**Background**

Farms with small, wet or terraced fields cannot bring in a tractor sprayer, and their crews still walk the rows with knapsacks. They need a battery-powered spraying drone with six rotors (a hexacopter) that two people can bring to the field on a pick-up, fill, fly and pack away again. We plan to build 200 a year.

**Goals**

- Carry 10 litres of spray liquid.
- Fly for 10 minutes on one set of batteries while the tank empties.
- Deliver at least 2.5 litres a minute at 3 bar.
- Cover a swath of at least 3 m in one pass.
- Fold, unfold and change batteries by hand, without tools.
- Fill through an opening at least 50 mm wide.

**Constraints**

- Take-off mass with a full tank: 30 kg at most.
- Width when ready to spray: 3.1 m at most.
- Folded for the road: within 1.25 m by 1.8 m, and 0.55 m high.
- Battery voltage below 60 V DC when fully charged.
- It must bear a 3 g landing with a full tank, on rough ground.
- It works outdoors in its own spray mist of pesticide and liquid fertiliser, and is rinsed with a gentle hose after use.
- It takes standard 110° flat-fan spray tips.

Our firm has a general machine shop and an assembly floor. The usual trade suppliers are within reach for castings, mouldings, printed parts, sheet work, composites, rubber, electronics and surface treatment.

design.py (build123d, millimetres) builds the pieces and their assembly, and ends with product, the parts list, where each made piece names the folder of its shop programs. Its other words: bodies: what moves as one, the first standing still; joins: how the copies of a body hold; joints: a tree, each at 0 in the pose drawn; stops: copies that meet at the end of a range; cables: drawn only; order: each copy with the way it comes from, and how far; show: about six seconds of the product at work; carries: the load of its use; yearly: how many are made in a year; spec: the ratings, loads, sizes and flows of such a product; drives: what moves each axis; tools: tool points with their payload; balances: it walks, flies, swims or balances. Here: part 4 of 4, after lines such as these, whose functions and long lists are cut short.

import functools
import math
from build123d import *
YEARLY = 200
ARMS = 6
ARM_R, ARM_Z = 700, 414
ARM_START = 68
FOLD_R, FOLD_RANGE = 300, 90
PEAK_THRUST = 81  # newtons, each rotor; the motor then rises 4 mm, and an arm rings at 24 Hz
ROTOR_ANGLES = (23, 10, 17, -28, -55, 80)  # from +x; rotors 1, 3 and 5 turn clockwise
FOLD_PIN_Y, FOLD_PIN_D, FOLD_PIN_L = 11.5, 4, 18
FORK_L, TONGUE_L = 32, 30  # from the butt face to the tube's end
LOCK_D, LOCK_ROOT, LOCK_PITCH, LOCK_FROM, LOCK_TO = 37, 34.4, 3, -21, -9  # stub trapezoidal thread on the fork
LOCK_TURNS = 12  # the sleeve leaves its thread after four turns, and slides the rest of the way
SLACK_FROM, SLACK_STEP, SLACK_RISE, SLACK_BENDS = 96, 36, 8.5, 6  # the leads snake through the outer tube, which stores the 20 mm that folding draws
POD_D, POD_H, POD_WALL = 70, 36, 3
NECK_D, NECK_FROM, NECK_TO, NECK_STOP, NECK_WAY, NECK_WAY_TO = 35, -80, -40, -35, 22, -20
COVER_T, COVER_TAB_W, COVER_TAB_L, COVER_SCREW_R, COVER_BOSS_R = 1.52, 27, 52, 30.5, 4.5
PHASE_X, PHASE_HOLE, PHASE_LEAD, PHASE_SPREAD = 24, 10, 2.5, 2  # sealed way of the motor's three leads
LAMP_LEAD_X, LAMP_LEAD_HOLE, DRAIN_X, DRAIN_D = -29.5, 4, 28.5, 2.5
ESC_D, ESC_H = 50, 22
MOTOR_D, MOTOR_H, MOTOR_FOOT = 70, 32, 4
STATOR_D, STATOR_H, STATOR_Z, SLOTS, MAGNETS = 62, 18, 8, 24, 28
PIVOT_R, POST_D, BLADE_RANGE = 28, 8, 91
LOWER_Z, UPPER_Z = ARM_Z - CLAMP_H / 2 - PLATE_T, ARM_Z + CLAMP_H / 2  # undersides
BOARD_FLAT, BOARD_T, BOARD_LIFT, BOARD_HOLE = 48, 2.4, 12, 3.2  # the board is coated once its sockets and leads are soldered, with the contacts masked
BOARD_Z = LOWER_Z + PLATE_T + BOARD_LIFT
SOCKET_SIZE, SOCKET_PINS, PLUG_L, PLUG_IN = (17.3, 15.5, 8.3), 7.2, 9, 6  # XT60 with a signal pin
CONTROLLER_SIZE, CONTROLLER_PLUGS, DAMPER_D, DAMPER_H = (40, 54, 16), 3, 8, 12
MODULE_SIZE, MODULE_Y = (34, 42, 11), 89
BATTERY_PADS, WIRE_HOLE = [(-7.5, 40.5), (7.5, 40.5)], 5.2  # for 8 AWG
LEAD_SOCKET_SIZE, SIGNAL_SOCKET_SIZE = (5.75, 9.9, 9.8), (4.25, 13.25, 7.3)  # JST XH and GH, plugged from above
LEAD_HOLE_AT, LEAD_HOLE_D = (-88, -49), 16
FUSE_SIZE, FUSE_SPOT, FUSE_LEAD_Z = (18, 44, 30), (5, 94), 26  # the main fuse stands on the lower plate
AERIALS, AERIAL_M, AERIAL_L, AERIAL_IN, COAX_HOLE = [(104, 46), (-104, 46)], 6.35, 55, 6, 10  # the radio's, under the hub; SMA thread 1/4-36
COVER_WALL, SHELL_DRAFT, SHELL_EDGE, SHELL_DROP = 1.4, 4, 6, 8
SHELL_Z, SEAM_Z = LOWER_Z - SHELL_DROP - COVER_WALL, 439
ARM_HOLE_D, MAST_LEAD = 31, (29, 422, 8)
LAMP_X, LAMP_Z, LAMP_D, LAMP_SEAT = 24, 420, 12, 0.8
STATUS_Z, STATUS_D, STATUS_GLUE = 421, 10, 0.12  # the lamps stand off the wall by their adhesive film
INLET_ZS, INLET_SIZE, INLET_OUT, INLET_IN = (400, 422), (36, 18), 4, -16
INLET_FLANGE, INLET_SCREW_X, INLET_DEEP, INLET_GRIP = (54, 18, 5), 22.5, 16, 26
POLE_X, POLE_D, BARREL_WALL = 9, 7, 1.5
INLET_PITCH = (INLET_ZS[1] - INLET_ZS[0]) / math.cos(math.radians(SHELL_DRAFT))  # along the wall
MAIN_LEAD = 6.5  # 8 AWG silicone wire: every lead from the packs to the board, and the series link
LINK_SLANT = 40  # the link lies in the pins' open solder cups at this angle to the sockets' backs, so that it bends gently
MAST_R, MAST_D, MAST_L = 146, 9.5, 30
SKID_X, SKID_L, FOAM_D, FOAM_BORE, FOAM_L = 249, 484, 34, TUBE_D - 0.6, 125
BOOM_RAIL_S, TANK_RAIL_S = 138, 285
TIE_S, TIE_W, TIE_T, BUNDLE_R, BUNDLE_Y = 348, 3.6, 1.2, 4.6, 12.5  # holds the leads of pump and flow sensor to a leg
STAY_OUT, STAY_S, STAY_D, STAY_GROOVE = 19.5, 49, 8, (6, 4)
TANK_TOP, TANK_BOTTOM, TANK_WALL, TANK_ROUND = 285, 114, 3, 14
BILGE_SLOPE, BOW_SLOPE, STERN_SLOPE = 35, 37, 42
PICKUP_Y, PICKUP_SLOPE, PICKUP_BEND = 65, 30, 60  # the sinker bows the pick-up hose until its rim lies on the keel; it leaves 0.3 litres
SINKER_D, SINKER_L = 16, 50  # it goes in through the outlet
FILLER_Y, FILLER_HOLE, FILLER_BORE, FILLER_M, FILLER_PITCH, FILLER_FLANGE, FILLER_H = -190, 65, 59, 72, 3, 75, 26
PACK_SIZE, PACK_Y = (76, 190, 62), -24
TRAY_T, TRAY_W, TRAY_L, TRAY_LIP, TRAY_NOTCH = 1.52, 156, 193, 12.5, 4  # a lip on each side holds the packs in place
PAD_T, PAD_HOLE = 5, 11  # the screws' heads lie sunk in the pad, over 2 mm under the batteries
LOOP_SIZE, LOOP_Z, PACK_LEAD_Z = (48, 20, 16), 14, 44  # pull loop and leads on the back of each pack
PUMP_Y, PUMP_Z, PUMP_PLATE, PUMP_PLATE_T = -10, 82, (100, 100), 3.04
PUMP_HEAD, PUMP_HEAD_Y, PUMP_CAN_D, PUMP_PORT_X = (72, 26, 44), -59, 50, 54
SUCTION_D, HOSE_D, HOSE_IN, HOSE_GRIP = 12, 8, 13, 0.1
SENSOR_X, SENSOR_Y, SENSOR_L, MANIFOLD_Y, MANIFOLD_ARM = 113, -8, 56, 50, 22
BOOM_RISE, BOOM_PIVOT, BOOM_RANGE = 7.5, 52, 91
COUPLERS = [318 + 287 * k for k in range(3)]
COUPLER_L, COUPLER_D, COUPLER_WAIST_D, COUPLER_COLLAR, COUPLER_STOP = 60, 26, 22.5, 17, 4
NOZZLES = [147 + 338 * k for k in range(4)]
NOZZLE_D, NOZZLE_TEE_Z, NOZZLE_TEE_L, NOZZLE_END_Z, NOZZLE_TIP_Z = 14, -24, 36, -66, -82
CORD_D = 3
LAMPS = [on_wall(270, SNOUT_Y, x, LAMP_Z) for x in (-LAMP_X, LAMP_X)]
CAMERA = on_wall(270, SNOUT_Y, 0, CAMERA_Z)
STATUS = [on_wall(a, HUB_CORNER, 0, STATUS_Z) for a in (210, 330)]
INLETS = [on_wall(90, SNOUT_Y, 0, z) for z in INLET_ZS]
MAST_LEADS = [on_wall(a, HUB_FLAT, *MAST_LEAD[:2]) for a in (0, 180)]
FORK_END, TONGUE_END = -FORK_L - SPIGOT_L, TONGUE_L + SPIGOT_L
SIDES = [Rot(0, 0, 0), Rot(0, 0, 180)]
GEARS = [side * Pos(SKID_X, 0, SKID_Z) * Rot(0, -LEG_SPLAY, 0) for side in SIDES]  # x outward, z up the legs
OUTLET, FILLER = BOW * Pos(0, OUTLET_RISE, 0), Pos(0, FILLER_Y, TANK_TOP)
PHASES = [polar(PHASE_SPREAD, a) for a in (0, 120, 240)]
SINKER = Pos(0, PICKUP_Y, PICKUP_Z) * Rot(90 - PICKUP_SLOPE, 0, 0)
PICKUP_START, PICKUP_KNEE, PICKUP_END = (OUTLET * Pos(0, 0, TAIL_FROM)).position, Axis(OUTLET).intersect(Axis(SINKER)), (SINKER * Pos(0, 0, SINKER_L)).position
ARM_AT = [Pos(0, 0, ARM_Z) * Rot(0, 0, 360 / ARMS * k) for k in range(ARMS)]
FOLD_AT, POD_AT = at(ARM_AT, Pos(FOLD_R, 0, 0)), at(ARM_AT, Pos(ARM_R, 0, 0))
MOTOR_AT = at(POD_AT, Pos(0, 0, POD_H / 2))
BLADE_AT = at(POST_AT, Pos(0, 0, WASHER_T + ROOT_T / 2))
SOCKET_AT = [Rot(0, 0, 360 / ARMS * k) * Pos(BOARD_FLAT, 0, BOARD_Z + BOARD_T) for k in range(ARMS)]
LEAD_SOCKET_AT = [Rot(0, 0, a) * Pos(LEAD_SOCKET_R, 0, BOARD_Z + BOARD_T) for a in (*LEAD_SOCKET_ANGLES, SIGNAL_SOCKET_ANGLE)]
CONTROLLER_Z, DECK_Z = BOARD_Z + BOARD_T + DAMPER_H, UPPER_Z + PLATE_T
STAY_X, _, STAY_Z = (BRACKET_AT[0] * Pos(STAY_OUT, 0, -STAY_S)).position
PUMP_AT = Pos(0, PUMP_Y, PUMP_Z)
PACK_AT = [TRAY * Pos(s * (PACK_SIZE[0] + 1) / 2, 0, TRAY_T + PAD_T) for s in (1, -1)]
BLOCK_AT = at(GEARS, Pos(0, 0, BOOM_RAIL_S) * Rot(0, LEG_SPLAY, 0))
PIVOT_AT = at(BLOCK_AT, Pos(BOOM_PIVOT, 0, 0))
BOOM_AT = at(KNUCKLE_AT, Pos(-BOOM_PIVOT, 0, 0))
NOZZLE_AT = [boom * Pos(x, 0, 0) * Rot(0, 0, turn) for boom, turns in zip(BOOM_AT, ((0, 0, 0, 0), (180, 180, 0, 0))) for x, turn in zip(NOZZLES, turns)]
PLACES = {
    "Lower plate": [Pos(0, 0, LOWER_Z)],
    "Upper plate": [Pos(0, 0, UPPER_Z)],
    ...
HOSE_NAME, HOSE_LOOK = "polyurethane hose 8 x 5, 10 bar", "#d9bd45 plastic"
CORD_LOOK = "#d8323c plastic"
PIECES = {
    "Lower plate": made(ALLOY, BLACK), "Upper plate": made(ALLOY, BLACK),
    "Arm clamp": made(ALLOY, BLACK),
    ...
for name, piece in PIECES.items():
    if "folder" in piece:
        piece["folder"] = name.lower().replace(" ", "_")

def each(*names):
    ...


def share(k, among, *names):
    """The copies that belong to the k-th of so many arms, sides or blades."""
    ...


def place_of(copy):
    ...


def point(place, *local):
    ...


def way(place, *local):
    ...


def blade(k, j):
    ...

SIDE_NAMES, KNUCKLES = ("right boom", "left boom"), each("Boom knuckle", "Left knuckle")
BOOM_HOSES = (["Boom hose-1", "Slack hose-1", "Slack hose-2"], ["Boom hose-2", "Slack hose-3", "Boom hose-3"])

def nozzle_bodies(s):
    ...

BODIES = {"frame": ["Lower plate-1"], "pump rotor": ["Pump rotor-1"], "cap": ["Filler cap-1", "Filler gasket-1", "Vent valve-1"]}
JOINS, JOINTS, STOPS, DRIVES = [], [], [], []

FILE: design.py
for k in range(ARMS):
    n, after_it = k + 1, (k + 1) % ARMS
    BODIES[f"arm {n}"] = share(k, ARMS, "Fold tongue", "Outer tube", "Outer tube screw", "Motor mount", "Phase bush", "Mount pinch screw", "Mount set screw", "Mount cover",
                               "Cover screw", "Speed controller", "Arm lamp", "Motor base", "Motor stator", "Motor bearing", "Motor screw") + [f"Cable bush-{2 * n}"]
    BODIES[f"sleeve {n}"] = [f"Lock sleeve-{n}"]
    BODIES[f"rotor {n}"] = share(k, ARMS, "Motor bell", "Motor magnets", "Propeller yoke", "Yoke screw", "Propeller strap", "Blade washer", "Wave washer", "Blade screw")
    JOINS += [*[[clamp, f"Inner tube-{n}", "clamp"] for clamp in share(k, ARMS, "Arm clamp")],
              [f"Fold fork-{n}", f"Inner tube-{n}", "glue"], [f"Fold tongue-{n}", f"Outer tube-{n}", "glue"], [f"Fold pin-{n}", f"Fold fork-{n}", "press"],
              [f"Cable bush-{2 * n - 1}", f"Fold fork-{n}", "glue"], [f"Cable bush-{2 * n}", f"Fold tongue-{n}", "glue"], [f"Phase bush-{n}", f"Motor mount-{n}", "press"],
              [f"Motor mount-{n}", f"Outer tube-{n}", "clamp"], [f"Speed controller-{n}", f"Mount cover-{n}", "glue"], [f"Arm lamp-{n}", f"Mount cover-{n}", "glue"],
              [f"Motor socket-{n}", "Power board-1", "solder"], [f"Motor plug-{n}", f"Motor socket-{n}", "press"], [f"Arm seal-{n}", "Hub shell-1", "glue"]]
    # Before an arm folds, its sleeve is run off, its blades are laid along it, and the next propeller is turned out of its way
    across = [(360 / ARMS * i + 90 - ROTOR_ANGLES[i]) for i in (k, after_it)]
    JOINTS += [
        {"name": f"fold {n}", "type": "hinge", "on": "frame", "moves": f"arm {n}", "at": point(FOLD_AT[k], 0, FOLD_PIN_Y, 0), "axis": [0, 0, 1], "range": [0, FOLD_RANGE],
         "holds_by": [f"Fold pin-{n}", f"Fold tongue-{n}"],
         "after": {f"lock {n}": 360 * LOCK_TURNS, f"rotor {n}": across[0], f"blade {n}a": 90, f"blade {n}b": -90, f"rotor {after_it + 1}": across[1]}},
        {"name": f"lock {n}", "type": "screw", "on": f"arm {n}", "moves": f"sleeve {n}", "at": point(FOLD_AT[k], 0, 0, 0), "axis": way(FOLD_AT[k], 1, 0, 0),
         "pitch": LOCK_PITCH, "range": [0, 360 * LOCK_TURNS], "comes_out": True},
        {"name": f"rotor {n}", "type": "hinge", "on": f"arm {n}", "moves": f"rotor {n}", "at": point(MOTOR_AT[k], 0, 0, MOTOR_H / 2), "axis": [0, 0, 1]}]
    STOPS += [{"joint": f"fold {n}", "at": end, "between": [f"Fold tongue-{n}", f"Fold fork-{n}"]} for end in (0, FOLD_RANGE)]
    DRIVES.append({"joint": f"rotor {n}", "by": [f"Motor stator-{n}", f"Motor magnets-{n}"], "rated": 1.44, "peak": 2.3, "speed": 5700 * 6, "brake": False})
    for j, letter in enumerate("ab"):
        BODIES[f"blade {n}{letter}"] = [blade(k, j)]
        JOINTS.append({"name": f"blade {n}{letter}", "type": "hinge", "on": f"rotor {n}", "moves": f"blade {n}{letter}", "at": point(BLADE_AT[2 * k + j], 0, 0, 0), "axis": [0, 0, 1],
                       "range": [-BLADE_RANGE, BLADE_RANGE], "holds_by": [share(2 * k + j, 2 * ARMS, "Blade washer")[1], blade(k, j)]})
        STOPS += [{"joint": f"blade {n}{letter}", "at": end, "between": [blade(k, j), f"Propeller yoke-{n}"]} for end in (-BLADE_RANGE, BLADE_RANGE)]

for s, boom in enumerate(SIDE_NAMES):
    n, legs, rails = s + 1, share(s, 2, "Leg"), share(s, 2, "Rail")
    tubes, couplers, nozzles = share(s, 2, "Boom root tube", "Boom tube"), share(s, 2, "Boom coupler"), nozzle_bodies(s)
    BODIES[boom] = [KNUCKLES[s], *tubes, *couplers, *nozzles, *BOOM_HOSES[s],
                    *share(s, 2, "Boom plug", "Lower cord loop", "Nozzle clamp", "Nozzle clamp screw", "Nozzle screw", "Nozzle valve", "Valve cap", "Nozzle tip")]
    JOINS += [[KNUCKLES[s], tubes[0], "glue"], *[[coupler, tube_, "glue"] for i, coupler in enumerate(couplers) for tube_ in tubes[i:i + 2]],
              *[[clamp, tube_, "clamp"] for clamp, tube_ in zip(share(s, 2, "Nozzle clamp"), tubes)],
              *[[hose_, nozzle, "press"] for i, hose_ in enumerate(BOOM_HOSES[s]) for nozzle in nozzles[i:i + 2]],
              [f"Boom plug-{n}", tubes[-1], "press"], [f"Lower cord loop-{n}", couplers[0], "tie"], [f"Upper cord loop-{n}", f"Stay bar-{n}", "tie"],
              [f"Boom block-{n}", rails[0], "clamp"], *[[clamp, rails[1], "clamp"] for clamp in share(s, 2, "Tank clamp")],
              *[[bracket, leg, "clamp"] for bracket, leg in zip(share(s, 2, "Leg bracket"), legs)],
              *[[pin, bracket, "press"] for pin, bracket in zip(share(s, 2, "Leg pin"), share(s, 2, "Leg bracket"))],
              *[[piece, f"Skid-{n}", "press"] for piece in share(s, 2, "Skid sleeve", "Skid plug")],
              *[[half, tube_, "clamp"] for i, leg in enumerate(legs) for t, other in enumerate([f"Skid-{n}", *rails])
                for half in share(6 * s + 3 * i + t, 12, "Tee half") for tube_ in (leg, other)],
              [f"Mast clamp-{n}", f"Inner tube-{3 * s + 1}", "clamp"], [f"Status lamp-{n}", "Hub shell-1", "glue"],
              *[[piece, f"Battery-{n}", "glue"] for piece in share(s, 2, "Balance socket", "Pull loop")],
              [f"Lamp lens-{n}", f"Lamp bezel-{n}", "glue"], [f"Battery plug-{n}", f"Battery socket-{n}", "press"],
              *[[f"Battery strap-{n}", held, "tie"] for held in ("Battery tray-1", *each("Battery"))]]
    JOINTS.append({"name": boom, "type": "hinge", "on": "frame", "moves": boom, "at": point(PIVOT_AT[s], 0, 0, 0), "axis": [0, 0, (-1) ** s],
                   "range": [0, BOOM_RANGE], "holds_by": [share(s, 2, "Friction washer")[1], KNUCKLES[s]]})
    STOPS += [{"joint": boom, "at": end, "between": [KNUCKLES[s], f"Boom block-{n}"]} for end in (0, BOOM_RANGE)]

JOINS += [*[[insert, "Tank-1", "press"] for insert in each("Tank insert")], *[[neck, "Tank-1", "weld"] for neck in each("Filler neck", "Outlet neck")],  # hot-plate welds
          *[[nut, "Pump plate-1", "press"] for nut in each("Clinch nut")], *[[piece, "Battery tray-1", "glue"] for piece in each("Battery pad", "Lip lining")],
          ["Filler gasket-1", "Filler cap-1", "snap"], ["Vent valve-1", "Filler cap-1", "snap"],
          *[[grommet, "Hub shell-1", "snap"] for grommet in each("Grommet", "Antenna grommet")], ["Camera-1", "Hub shell-1", "glue"],
          ["Cable tie-1", "Leg-4", "tie"], *[[piece, "Lower plate-1", "glue"] for piece in each("Main fuse", "Lead bush", "Coax bush")],
          ["Canopy seal-1", "Hub shell-1", "glue"], ["Pick-up hose-1", "Strainer-1", "press"], ["Pick-up hose-1", "Sinker-1", "press"],
          *[[socket, "Power board-1", "solder"] for socket in each("Lead socket", "Lamp socket", "Signal socket")],
          *[[damper, held, "glue"] for damper in each("Damper") for held in ("Power board-1", "Flight controller-1")],
          *[[module, "Upper plate-1", "glue"] for module in each("Power module", "Receiver")],
          ["Suction hose-1", "Elbow body-1", "press"], ["Suction hose-1", "Pump head-1", "press"], ["Delivery hose-1", "Pump head-1", "press"],
          ["Delivery hose-1", "Flow sensor-1", "press"], ["Link hose-1", "Flow sensor-1", "press"], ["Link hose-1", "Manifold-1", "press"], ["Bleed valve-1", "Rail-2", "clamp"]]
JOINTS += [{"name": "pump", "type": "hinge", "on": "frame", "moves": "pump rotor", "at": point(PUMP_AT, 0, 0, 0), "axis": [0, 1, 0]},
           {"name": "filler cap", "type": "screw", "on": "frame", "moves": "cap", "at": point(FILLER, 0, 0, FILLER_H), "axis": [0, 0, 1], "pitch": FILLER_PITCH,
            "range": [0, 1800], "comes_out": True}]
DRIVES.append({"joint": "pump", "by": ["Pump housing-1", "Pump rotor-1"], "rated": 0.15, "peak": 0.3, "speed": 3000 * 6, "brake": False})


# Order of assembly
def put(names, direction, travel):
    return {"put": [names] if isinstance(names, str) else names, "from": list(direction), "travel": travel}


def along(names, travel, local=(0, 0, 1)):
    """Each comes in along an axis of its own; those that come the same way share a step."""
    steps = {}
    for copy in names:
        steps.setdefault(tuple(way(place_of(copy), *local)), []).append(copy)
    return [put(group, direction, travel) for direction, group in steps.items()]


def first(*names):
    return {"put": list(names)}


def laid(name, how):
    return {"put": [name], "in_place": how}


def group(name, steps, direction, travel):
    return [{"group": name, "steps": steps}, put("@" + name, direction, travel)]


ABOVE, BELOW = (0, 0, 1), (0, 0, -1)


def gear_steps(s):
    def mine(*names):
        return share(s, 2, *names)

    gear, halves, (low, high) = GEARS[s], mine("Tee half"), mine("Rail")
    out, ahead = way(gear, 1, 0, 0), way(gear, 0, 1, 0)
    back = [-v for v in ahead]
    return [first(*halves[1::2]), put(mine("Skid"), out, 30), put(mine("Leg"), out, 30),
            *group(f"boom rail {s + 1}", [first(low), put(mine("Boom block"), ahead, 100), *along(mine("Block screw"), 20)], out, 60),
            *group(f"tank rail {s + 1}", [first(high), *([put("Bleed valve-1", ahead, 90)] if s == 0 else []),
                                          put(mine("Tank clamp")[0], back, 60), put(mine("Tank clamp")[1], ahead, 60)], out, 40),
            put(halves[::2], out, 30), *along(mine("Tee screw"), 25), *along(mine("Skid sleeve"), FOAM_L + 5, (-1, 0, 0)), *along(mine("Skid plug"), 15),
            put(mine("Leg bracket"), way(gear, 0, 0, 1), 45), put(mine("Stay bar"), out, 30), *along(mine("Stay screw"), 25),
            *along(mine("Leg pin"), 30)]


def arm_steps(k):
    """The controller's leads are drawn through the arm as the pod goes on, and get their plug afterwards."""
    def mine(*names):
        return share(k, ARMS, *names)

    out, back = way(ARM_AT[k], 1, 0, 0), way(ARM_AT[k], -1, 0, 0)
    mast_clamp = [put(f"Mast clamp-{k // 3 + 1}", back, 100), *along([f"Mast clamp screw-{k // 3 + 1}"], 15)] if k % 3 == 0 else []
    cover = [first(*mine("Mount cover")), put(mine("Speed controller"), ABOVE, 10), put(mine("Arm lamp"), BELOW, 10)]
    pod = [first(*mine("Motor mount")), put(mine("Phase bush"), BELOW, 40),
           put(mine("Motor base", "Motor stator", "Motor bearing", "Motor magnets", "Motor bell"), ABOVE, 20), put(mine("Motor screw"), BELOW, 45),
           *group(f"cover {k + 1}", cover, BELOW, 25), put(mine("Cover screw"), BELOW, 12)]
    return [first(*mine("Inner tube")), *mast_clamp, put(mine("Fold fork"), out, 35), put(mine("Inner tube screw"), ABOVE, 10), put(mine("Cable bush")[0], out, 25),
            *group(f"tongue {k + 1}", [first(*mine("Fold tongue")), put(mine("Cable bush")[1], out, 60)], out, 20),
            put(mine("Fold pin"), ABOVE, 30), put(mine("Outer tube"), out, 35), put(mine("Outer tube screw"), ABOVE, 10),
            {"put": mine("Lock sleeve"), "path": [[travel * v for v in out] for travel in (5 * LOCK_PITCH, 400)], "lead": LOCK_PITCH, "at": point(FOLD_AT[k], 0, 0, 0)},
            *group(f"pod {k + 1}", pod, out, 50), put(mine("Mount set screw"), ABOVE, 10), put(mine("Mount pinch screw"), ABOVE, 30)]


def propeller_steps(k):
    washers = share(k, ARMS, "Blade washer")
    return [first(f"Propeller yoke-{k + 1}"), put(washers[::2], ABOVE, 15), put([blade(k, 0), blade(k, 1)], ABOVE, 15), put(washers[1::2], ABOVE, 5),
            put(share(k, ARMS, "Wave washer"), ABOVE, 5), put(f"Propeller strap-{k + 1}", ABOVE, 5), put(share(k, ARMS, "Blade screw"), ABOVE, 15)]


def boom_steps(s):
    def mine(*names):
        return share(s, 2, *names)

    out, down = way(BOOM_AT[s], 1, 0, 0), way(BOOM_AT[s], 0, 0, -1)
    steps = [first(KNUCKLES[s])]
    for i, tube_ in enumerate(mine("Boom root tube", "Boom tube")):
        steps += [put(tube_, out, 35), put(mine("Nozzle clamp")[i], out, 220), put(mine("Boom coupler", "Boom plug")[i], out, 35)]
    steps += along(mine("Nozzle clamp screw"), 15)
    for i, body in enumerate(nozzle_bodies(s)):
        steps.append(put([body, *share(4 * s + i, 8, "Nozzle valve", "Valve cap")], down, 15))
    steps += [put(mine("Nozzle screw"), down, 55), put(mine("Nozzle tip"), down, 12)]
    return steps + [laid(hose_, "threaded") for hose_ in BOOM_HOSES[s]]  # each hose is bowed and pushed into its ports


SHELL_STEPS = [first("Hub shell-1"), *[put([f"Lamp bezel-{n}", f"Lamp seal-{n}", f"Lamp lens-{n}"], way(LAMPS[0], 0, 0, 1), 30) for n in (1, 2)], *along(each("Lamp nut"), 25, BELOW),
               *along(each("Camera"), 10, BELOW), *along(each("Status lamp"), 12), put(each("Aerial"), BELOW, 10), put(each("Aerial nut"), ABOVE, 8),
               *along(each("Grommet", "Antenna grommet"), 10), *along(each("Arm seal"), 5), laid("Canopy seal-1", "wound")]
BOARD_STEPS = [first("Power board-1"), put(each("Motor socket", "Lead socket", "Lamp socket", "Signal socket", "Damper"), ABOVE, 10), put("Flight controller-1", ABOVE, 10)]
DECK_STEPS = [first("Upper plate-1"), put(each("Canopy standoff", "Power module", "Receiver"), ABOVE, 10), put(each("Standoff screw"), BELOW, 12)]
TANK_STEPS = [first("Tank-1"), *along(each("Filler neck", "Outlet neck"), 10), *along(each("Tank insert"), 12),
              {"put": ["Sinker-1"], "turn": {"at": point(SINKER, 0, 0, SINKER_L), "axis": [1, 0, 0], "angle": PICKUP_SLOPE + 90 - BOW_SLOPE},
               "path": [list(PICKUP_KNEE - PICKUP_END), [160 * v for v in way(OUTLET, 0, 0, 1)]]}, *along(each("Strainer"), 36),
              laid("Pick-up hose-1", "threaded"),  # it is fed in through the outlet, between the sinker and the strainer
              *group("outlet cap", [first("Outlet cap-1"), *along(each("Outlet gasket"), 15, BELOW), put(each("Elbow stud", "Elbow body"), way(OUTLET, 0, 0, 1), 12)], way(OUTLET, 0, 0, 1), 20),
              put("Battery tray-1", ABOVE, 10), put(each("Tray screw"), ABOVE, 20), put("Battery pad-1", ABOVE, 15), put("Lip lining-1", ABOVE, 15),
              *group("pump plate", [first("Pump plate-1"), put(each("Clinch nut"), ABOVE, 5)], BELOW, 5), put(each("Pump plate screw"), BELOW, 20),
              put(each("Pump housing", "Pump head", "Pump diaphragm", "Pump rotor"), BELOW, 40), put(each("Pump screw"), BELOW, 12),
              laid("Suction hose-1", "threaded"), laid("Delivery hose-1", "threaded"), put("Flow sensor-1", (0, 1, 0), 20), put("Link hose-1", (0, 1, 0), 20), put("Manifold-1", (0, 1, 0), 20)]
ORDER = [first("Lower plate-1"), put(each("Arm clamp"), ABOVE, 10), put(each("Lower clamp screw"), BELOW, 14), put(each("Board standoff", "Lead bush", "Coax bush"), ABOVE, 10),
         put(each("Shell standoff"), BELOW, 8), *group("shell", SHELL_STEPS, BELOW, 70), put(each("Shell screw"), BELOW, 10),
         *[step for s in (0, 1) for step in group(f"gear {s + 1}", gear_steps(s), BELOW, 20)], put(each("Bracket screw"), ABOVE, 50),
         *group("board", BOARD_STEPS, ABOVE, 50), put(each("Board screw"), ABOVE, 35),
         {"put": each("Battery socket"), "path": [[-6 * v for v in way(INLETS[0], 0, 0, 1)], [0, 0, 60]]},  # as a pair, with the series link soldered on
         *along(share(0, 2, "Sealing washer"), 5), *along(each("Socket screw"), 12), put("Main fuse-1", ABOVE, 50),
         *[step for k in range(ARMS) for step in group(f"arm {k + 1}", arm_steps(k), way(ARM_AT[k], 1, 0, 0), 70)],
         *[{"put": [f"Motor plug-{k + 1}"], "path": [[(PLUG_IN + 1) * v for v in way(ARM_AT[k], 1, 0, 0)], [0, 0, 40]]} for k in range(ARMS)],
         put(each("Root set screw"), ABOVE, 10), *group("deck", DECK_STEPS, ABOVE, 20), put(each("Upper clamp screw", "Clamp pinch screw"), ABOVE, 25),
         *[step for n in (1, 2) for step in group(f"mast {n}", [first(f"Mast-{n}"), put(f"Mast nut-{n}", BELOW, 15), put(f"Antenna-{n}", ABOVE, 12)], ABOVE, 12)],
         {"put": ["Canopy-1"], "path": [[0, 0, 24], [0, -330, 0]]}, put(share(1, 2, "Sealing washer"), ABOVE, 5),
         put(each("Canopy washer"), ABOVE, 5), put(each("Canopy screw"), ABOVE, 12),
         *group("tank", TANK_STEPS, (0, -1, 0), 460), *along(each("Tank screw"), 28),
         *[step for s in (0, 1) for step in (*group(f"boom {s + 1}", boom_steps(s), way(BLOCK_AT[s], 1, 0, 0), 30), put(share(s, 2, "Friction washer"), way(BOOM_AT[s], 0, 1, 0), 25))],
         *along(each("Boom bolt"), 32), *along(each("Wing nut"), 15), *[laid(loop, "tied") for loop in each("Upper cord loop", "Lower cord loop")],
         *[{"put": [f"Battery-{n}", f"Balance socket-{n}", f"Pull loop-{n}"], "path": [[0, 0, TRAY_LIP - TRAY_T - PAD_T + 0.3], [0, 330, 0]]} for n in (1, 2)], *[laid(strap, "wound") for strap in each("Battery strap")],
         *along(each("Battery plug"), 20), laid("Cable tie-1", "wound"),
         *group("cap", [first("Filler cap-1"), put("Filler gasket-1", BELOW, 20), put("Vent valve-1", ABOVE, 15)], ABOVE, 20),
         *[step for k in range(ARMS) for step in group(f"propeller {k + 1}", propeller_steps(k), ABOVE, 10)], put(each("Yoke screw"), ABOVE, 15)]


#   44.4 V (43.1 to 50.4), 90 A in hover with a full tank, 228 A peak: two 6S packs, each with its own plug -> sockets in the tail, in series by an 8 AWG link
#     -> main fuse 250 A -> 8 AWG -> power board J1
#   5 V, 3 A: fuse F1, 2 A -> J8 -> power module -> flight controller -> receiver, antennas, camera, status lamps, flow sensor. Nothing else hangs on F1
#   Pump, 1.3 A: fuse F2, 3 A -> J9 -> three-core lead -> the driver in the pump.  Throttle and pump signals: flight controller -> J11 -> board
#   12 V, 0.5 A: fuse F3, 1 A -> converter U1 on the power board -> J10, two poles -> the two red lamps
#   Motors 1 to 6, 15 A in hover and 38 A peak each: J2 to J7 -> two 14 AWG wires and a signal wire in the arm -> speed controller -> three phase leads; it feeds its arm lamp too
#   Radio: two aerials under the hub -> coaxial leads -> receiver
#   Lost link: the flight controller stops the pump and hovers, and after 3 s flies home by satellite and lands; without a fix, or on a low battery, it lands where it is
#   Stop: only the transmitter's guarded switch takes the signal off all drivers; pulling either battery plug cuts the supply
def cable(d, finish, *stations):
    """A station is a body, a place, and a point and a direction in that place."""
    return {"d": d, "finish": finish, "through": [[body, point(place, *p), way(place, *w)] for body, place, p, w in stations]}


def fixed(p, w, place=Location()):
    return "frame", place, p, w


RED, DARK, WHITE = "red rubber", "black rubber", "white rubber"
X, Y, Z, BACK_X, BACK_Y, BACK_Z = (1, 0, 0), (0, 1, 0), (0, 0, 1), (-1, 0, 0), (0, -1, 0), (0, 0, -1)
CABLES = []
for k in range(ARMS):
    arm, esc_end, esc_top = f"arm {k + 1}", -ESC_D / 2, ESC_H - POD_H / 2
    for d, finish, pin, y, z in ((3.5, DARK, SOCKET_PINS / 2, 1.9, -1.2), (3.5, RED, -SOCKET_PINS / 2, -1.9, -1.2), (2, WHITE, 0, 0, 2.2)):
        CABLES.append(cable(d, finish, fixed((PLUG_L, pin, SOCKET_SIZE[2] / 2 + max(z, 0)), X, SOCKET_AT[k]), fixed((ARM_START + 40, y, z), X, ARM_AT[k]),
                            fixed((-FORK_L / 2, y, z), X, FOLD_AT[k]), (arm, FOLD_AT[k], (TONGUE_L / 2, y, z), X),
                            (arm, FOLD_AT[k], (TONGUE_END, y, z), X),
                            *[(arm, FOLD_AT[k], (SLACK_FROM + SLACK_STEP * i, y, z + SLACK_RISE * (-1) ** i), X) for i in range(SLACK_BENDS + 1)],
                            (arm, POD_AT[k], (NECK_STOP - 15, y, z), X), (arm, POD_AT[k], (esc_end, 2 * y, z - 5), X)))
    CABLES += [cable(PHASE_LEAD, DARK, (arm, POD_AT[k], (PHASE_X - 2 + x, y, esc_top), Z), (arm, MOTOR_AT[k], (PHASE_X + x, y, -POD_WALL - 1), Z),
                     (arm, MOTOR_AT[k], (PHASE_X + x, y, STATOR_Z - 2.5), Z)) for x, y in PHASES]
    CABLES.append(cable(1.5, DARK, (arm, POD_AT[k], (LAMP_LEAD_X, 0, -POD_H / 2 - COVER_T), Z), (arm, POD_AT[k], (esc_end, 0, -POD_H / 2 + 3), X)))

REAR, BOARD_TOP, CONTROLLER_MID = PACK_SIZE[1] / 2, BOARD_Z + BOARD_T, CONTROLLER_Z + CONTROLLER_SIZE[2] / 2
FUSE_AT, TIE_AT = PLACES["Main fuse"][0], PLACES["Cable tie"][0]
SIDE_X, END_Y, MODULE_END = CONTROLLER_SIZE[0] / 2 + CONTROLLER_PLUGS, CONTROLLER_SIZE[1] / 2 + CONTROLLER_PLUGS, MODULE_Y - MODULE_SIZE[1] / 2
LEAD_TOP, PLUG_END = LEAD_SOCKET_SIZE[2], INLET_OUT + INLET_GRIP
for s, side in enumerate((-1, 1)):
    CABLES += [
        *[cable(MAIN_LEAD, finish, fixed((x, REAR, PACK_LEAD_Z), Y, PACK_AT[s]), fixed((x - side * 24, 180, 338), (side, 5, 0)), fixed((x - side * 10, 212 + 14 * s, 368 + 11 * s), (2 * side, 0, 5)),
                fixed((-x, 0, PLUG_END), BACK_Z, INLETS[s])) for finish, x in ((DARK, -POLE_X), (RED, POLE_X))],
        cable(2, RED, fixed((0, 0, -24), BACK_Z, LAMPS[s]), fixed((side * 6, -80, LAMP_Z + 4), Y), fixed((10, side * 2, LEAD_TOP + 10), BACK_X, LEAD_SOCKET_AT[2]),
              fixed((0, side * 2, LEAD_TOP), BACK_Z, LEAD_SOCKET_AT[2])),
        cable(1.8, DARK, fixed((0, 0, AERIAL_IN), Z, PLACES["Aerial"][s]), fixed((0, 0, 16), Z, PLACES["Aerial"][s]), fixed((-side * 88, 44, 418), (side * 3, -1, 1.5)),
              fixed((-side * 52, 24, 428), (side * 3, -2, 1)), fixed((-side * 42, 0, DECK_Z + 5), BACK_Y), fixed((-side * 30, -38, DECK_Z + 7), (side, -2, 0)),
              fixed((-side * 12, -MODULE_END, DECK_Z + 6), BACK_Y)),
        cable(2, DARK, fixed((0, 0, -7), BACK_Z, STATUS[s]), fixed((side * 62, -36, STATUS_Z + 5), (-side * 7, 4, 0)), fixed((side * SIDE_X, -8, CONTROLLER_MID), (-side, 0, 0))),
        cable(4, DARK, fixed((0, 12, 2.5), BACK_Z, PLACES["Antenna"][s]), fixed((MAST_R + 7, 24, ARM_Z + 30), BACK_Z, SIDES[s]), fixed((0, 0, 3), BACK_Z, MAST_LEADS[s]),
              fixed((ARM_START, *MAST_LEAD[:2]), BACK_X, SIDES[s]), fixed((SIDE_X, 20, CONTROLLER_MID), BACK_X, SIDES[s])),
        cable(3, DARK, fixed((6, side * MODULE_END, DECK_Z + 6), (0, -side, 0)), fixed((6, side * END_Y, CONTROLLER_MID + 3), (0, -side, 0))),
    ]
LEFT = GEARS[1]
LINK_RUN = (-2 * POLE_X, -INLET_PITCH)  # from the upper socket's minus to the lower one's plus
LINK_LIFT = math.hypot(*LINK_RUN) * math.tan(math.radians(LINK_SLANT))
LINK_BOW = math.hypot(*LINK_RUN) / 2 * math.tan(math.radians(LINK_SLANT / 2))
CABLES += [
    cable(MAIN_LEAD, RED, fixed((-POLE_X, 0, INLET_IN), BACK_Z, INLETS[1]), fixed((3, FUSE_SIZE[1] / 2, FUSE_LEAD_Z), BACK_Y, FUSE_AT)),
    cable(MAIN_LEAD, RED, fixed((3, -FUSE_SIZE[1] / 2, FUSE_LEAD_Z), BACK_Y, FUSE_AT), fixed((*BATTERY_PADS[1], BOARD_TOP), (0, -1, -1))),
    cable(MAIN_LEAD, DARK, fixed((POLE_X, 0, INLET_IN), BACK_Z, INLETS[0]), fixed((-9, 116, INLET_ZS[0] + 3), (0, -6, 1)), fixed((-9, 64, BOARD_TOP + 9), BACK_Y),
          fixed((*BATTERY_PADS[0], BOARD_TOP), (0, -1, -1))),
    cable(MAIN_LEAD, DARK, fixed((POLE_X, 0, INLET_IN), (*LINK_RUN, -LINK_LIFT), INLETS[1]), fixed((0, INLET_PITCH / 2, INLET_IN - LINK_BOW), (*LINK_RUN, 0), INLETS[0]),
          fixed((-POLE_X, 0, INLET_IN), (*LINK_RUN, LINK_LIFT), INLETS[0])),  # the series link; both joints are sleeved
    cable(2, DARK, fixed((0, 0, -COVER_WALL - 17), BACK_Z, CAMERA), fixed((0, -75, CONTROLLER_Z + 3), Y), fixed((-6, -END_Y, CONTROLLER_Z + 5), Y)),
    cable(2, RED, fixed((0, 0, LEAD_TOP), Z, LEAD_SOCKET_AT[0]), fixed((-27, 38, DECK_Z + 3), (1, 3, 1)), fixed((-10, MODULE_END, DECK_Z + 6), Y)),
    cable(1.5, WHITE, fixed((0, 0, SIGNAL_SOCKET_SIZE[2]), Z, LEAD_SOCKET_AT[3]), fixed((SIDE_X, 12, CONTROLLER_MID), BACK_X)),
    cable(5, DARK, fixed((-PUMP_CAN_D / 2, 10, 0), BACK_X, PUMP_AT), fixed((-100, -22, 116), (-5, -1, 3)), fixed((14, 50, TANK_RAIL_S - 67), (1, 0, 3), LEFT), fixed((19, 52, TANK_RAIL_S + 15), Z, LEFT),
          fixed((2, -BUNDLE_Y, 0), Z, TIE_AT), fixed((-116, -58, 335), (2, 1, 4)), fixed((LEAD_HOLE_AT[0], LEAD_HOLE_AT[1] - 2.3, SHELL_Z - 4), Z), fixed((LEAD_HOLE_AT[0], LEAD_HOLE_AT[1] - 2.3, LOWER_Z), Z),
          fixed((26, 0, LEAD_TOP + 6), BACK_X, LEAD_SOCKET_AT[1]), fixed((0, 0, LEAD_TOP), (-3, 0, -2), LEAD_SOCKET_AT[1])),
    cable(4, DARK, fixed((SENSOR_X - 15, SENSOR_Y, PUMP_Z + 4), BACK_X), fixed((50, 36, PUMP_Z + 14), (-3, 1, 0)), fixed((-90, 30, PUMP_Z + 10), (-4, -1, 0)), fixed((-160, -25, 128), (-1, -1, 2)),
          fixed((19, 45, TANK_RAIL_S - 20), Z, LEFT), fixed((19, 45, TANK_RAIL_S + 15), Z, LEFT), fixed((-2.5, -BUNDLE_Y, 0), Z, TIE_AT), fixed((-111, -53, 335), (2, 1, 4)),
          fixed((LEAD_HOLE_AT[0], LEAD_HOLE_AT[1] + 2.8, SHELL_Z - 4), Z), fixed((LEAD_HOLE_AT[0], LEAD_HOLE_AT[1] + 2.8, LOWER_Z + 3), Z),
          fixed((-62, -34, CONTROLLER_Z - 1), (3, 1, 1)), fixed((-SIDE_X, -14, CONTROLLER_Z + 4), X)),
]
MANIFOLD_AT, INNER_PORT = PLACES["Manifold"][0], (NOZZLES[0] - NOZZLE_TEE_L, 0, NOZZLE_TEE_Z)
CABLES += [
    cable(HOSE_D, HOSE_LOOK, fixed((MANIFOLD_ARM, 0, 0), X, MANIFOLD_AT), fixed((195, 25, 60), (3, -1, 0)), (SIDE_NAMES[0], BOOM_AT[0], INNER_PORT, X)),
    cable(HOSE_D, HOSE_LOOK, fixed((-MANIFOLD_ARM, 0, 0), BACK_X, MANIFOLD_AT), fixed((-80, MANIFOLD_Y, PUMP_Z - 4), BACK_X), fixed((-150, 36, 44), (-4, -1, 0)),
          fixed((-205, 20, 57), (-4, -1, 1)), (SIDE_NAMES[1], BOOM_AT[1], INNER_PORT, X)),
    cable(6, HOSE_LOOK, fixed((0, 0, MANIFOLD_ARM), Z, MANIFOLD_AT), fixed((143, 27, 143), (3, -2.5, 2.2)), fixed((0, 0, -40), Z, PLACES["Bleed valve"][0])),
]
for s, boom in enumerate(SIDE_NAMES):
    top, low = (SIDES[s] * Pos(STAY_X, 0, STAY_Z)).position, (BOOM_AT[s] * Pos(COUPLERS[0], 0, COUPLER_WAIST_D / 2 + CORD_D / 2)).position
    run = (low - top).normalized()
    CABLES.append(cable(CORD_D, CORD_LOOK, fixed(tuple(top + run * (STAY_GROOVE[0] + CORD_D) / 2), tuple(run)), (boom, Location(), tuple(low), tuple(run))))


def spin(turns):
    """Whole turns of all rotors, each its own way, and three quarters as many of the pump."""
    return {**{f"rotor {k + 1}": 360 * turns * (1 if k % 2 else -1) for k in range(ARMS)}, "pump": 270 * turns}


def stowed(folded):
    return {name: value * folded for joint in JOINTS if joint["name"].startswith("fold") for name, value in joint["after"].items() if not name.startswith("rotor")}

PARKED = {f"rotor {k + 1}": spin(8)[f"rotor {k + 1}"] + (360 / ARMS * k + 90 - ROTOR_ANGLES[k]) for k in range(ARMS)}

product = {
    "name": "Six-rotor crop sprayer, 10 litres, with two spray booms",
    "yearly": YEARLY,
    "pieces": PIECES,
    "bodies": BODIES,
    "joins": JOINS,
    "joints": JOINTS,
    "stops": STOPS,
    "drives": DRIVES,
    "tools": [{"on": "Tank-1", "at": point(Location(), 0, 0, (TANK_TOP + TANK_BOTTOM) / 2), "payload_kg": 10}],
    "balances": True,
    "carries": [{"on": ["Tank-1"], "newtons": 100}],  # 10 litres
    "cables": CABLES,
    "order": ORDER,
    "show": [
        {"light": True, "seconds": 0.2},
        {"move": spin(8), "seconds": 3, "steady": True},
        {"move": PARKED, "seconds": 0.6},
        {"move": stowed(1), "seconds": 1},
        {"move": {**{f"fold {k + 1}": FOLD_RANGE for k in range(ARMS)}, **{boom: 88 for boom in SIDE_NAMES}}, "seconds": 1.6},
    ],
    "spec": {
        "grams": 16400,
        "size": [2760, None, 538],
        "volts": 44.4, "watts": 4000, "run_hours": 0.17,  # in hover with a full tank; the flight lasts as the tank empties
        "loads": [{"on": "Motor mount-1", "newtons": PEAK_THRUST, "way": [0, 0, 1], "at": point(MOTOR_AT[0], 0, 0, 0)},
                  {"on": "Tank-1", "newtons": 200, "way": [0, 0, -1]},  # the liquid at full thrust
                  {"in": "Tank-1", "bar": 0.03}],  # it is vented both ways, and bears little more than the head of its liquid
        "flows": [{"of": "water", "bar": 0, "in": point(SINKER, 0, 0, 2), "out": point(MANIFOLD_AT, MANIFOLD_ARM - 2, 0, 0), "bore": 4},
                  *[{"of": "water", "bar": 3, "in": point(BOOM_AT[s], INNER_PORT[0] + 2, 0, NOZZLE_TEE_Z), "out": point(NOZZLE_AT[4 * s + 3], 0, 0, NOZZLE_TIP_Z + 2), "bore": 1}
                    for s in (0, 1)]],
    },
}
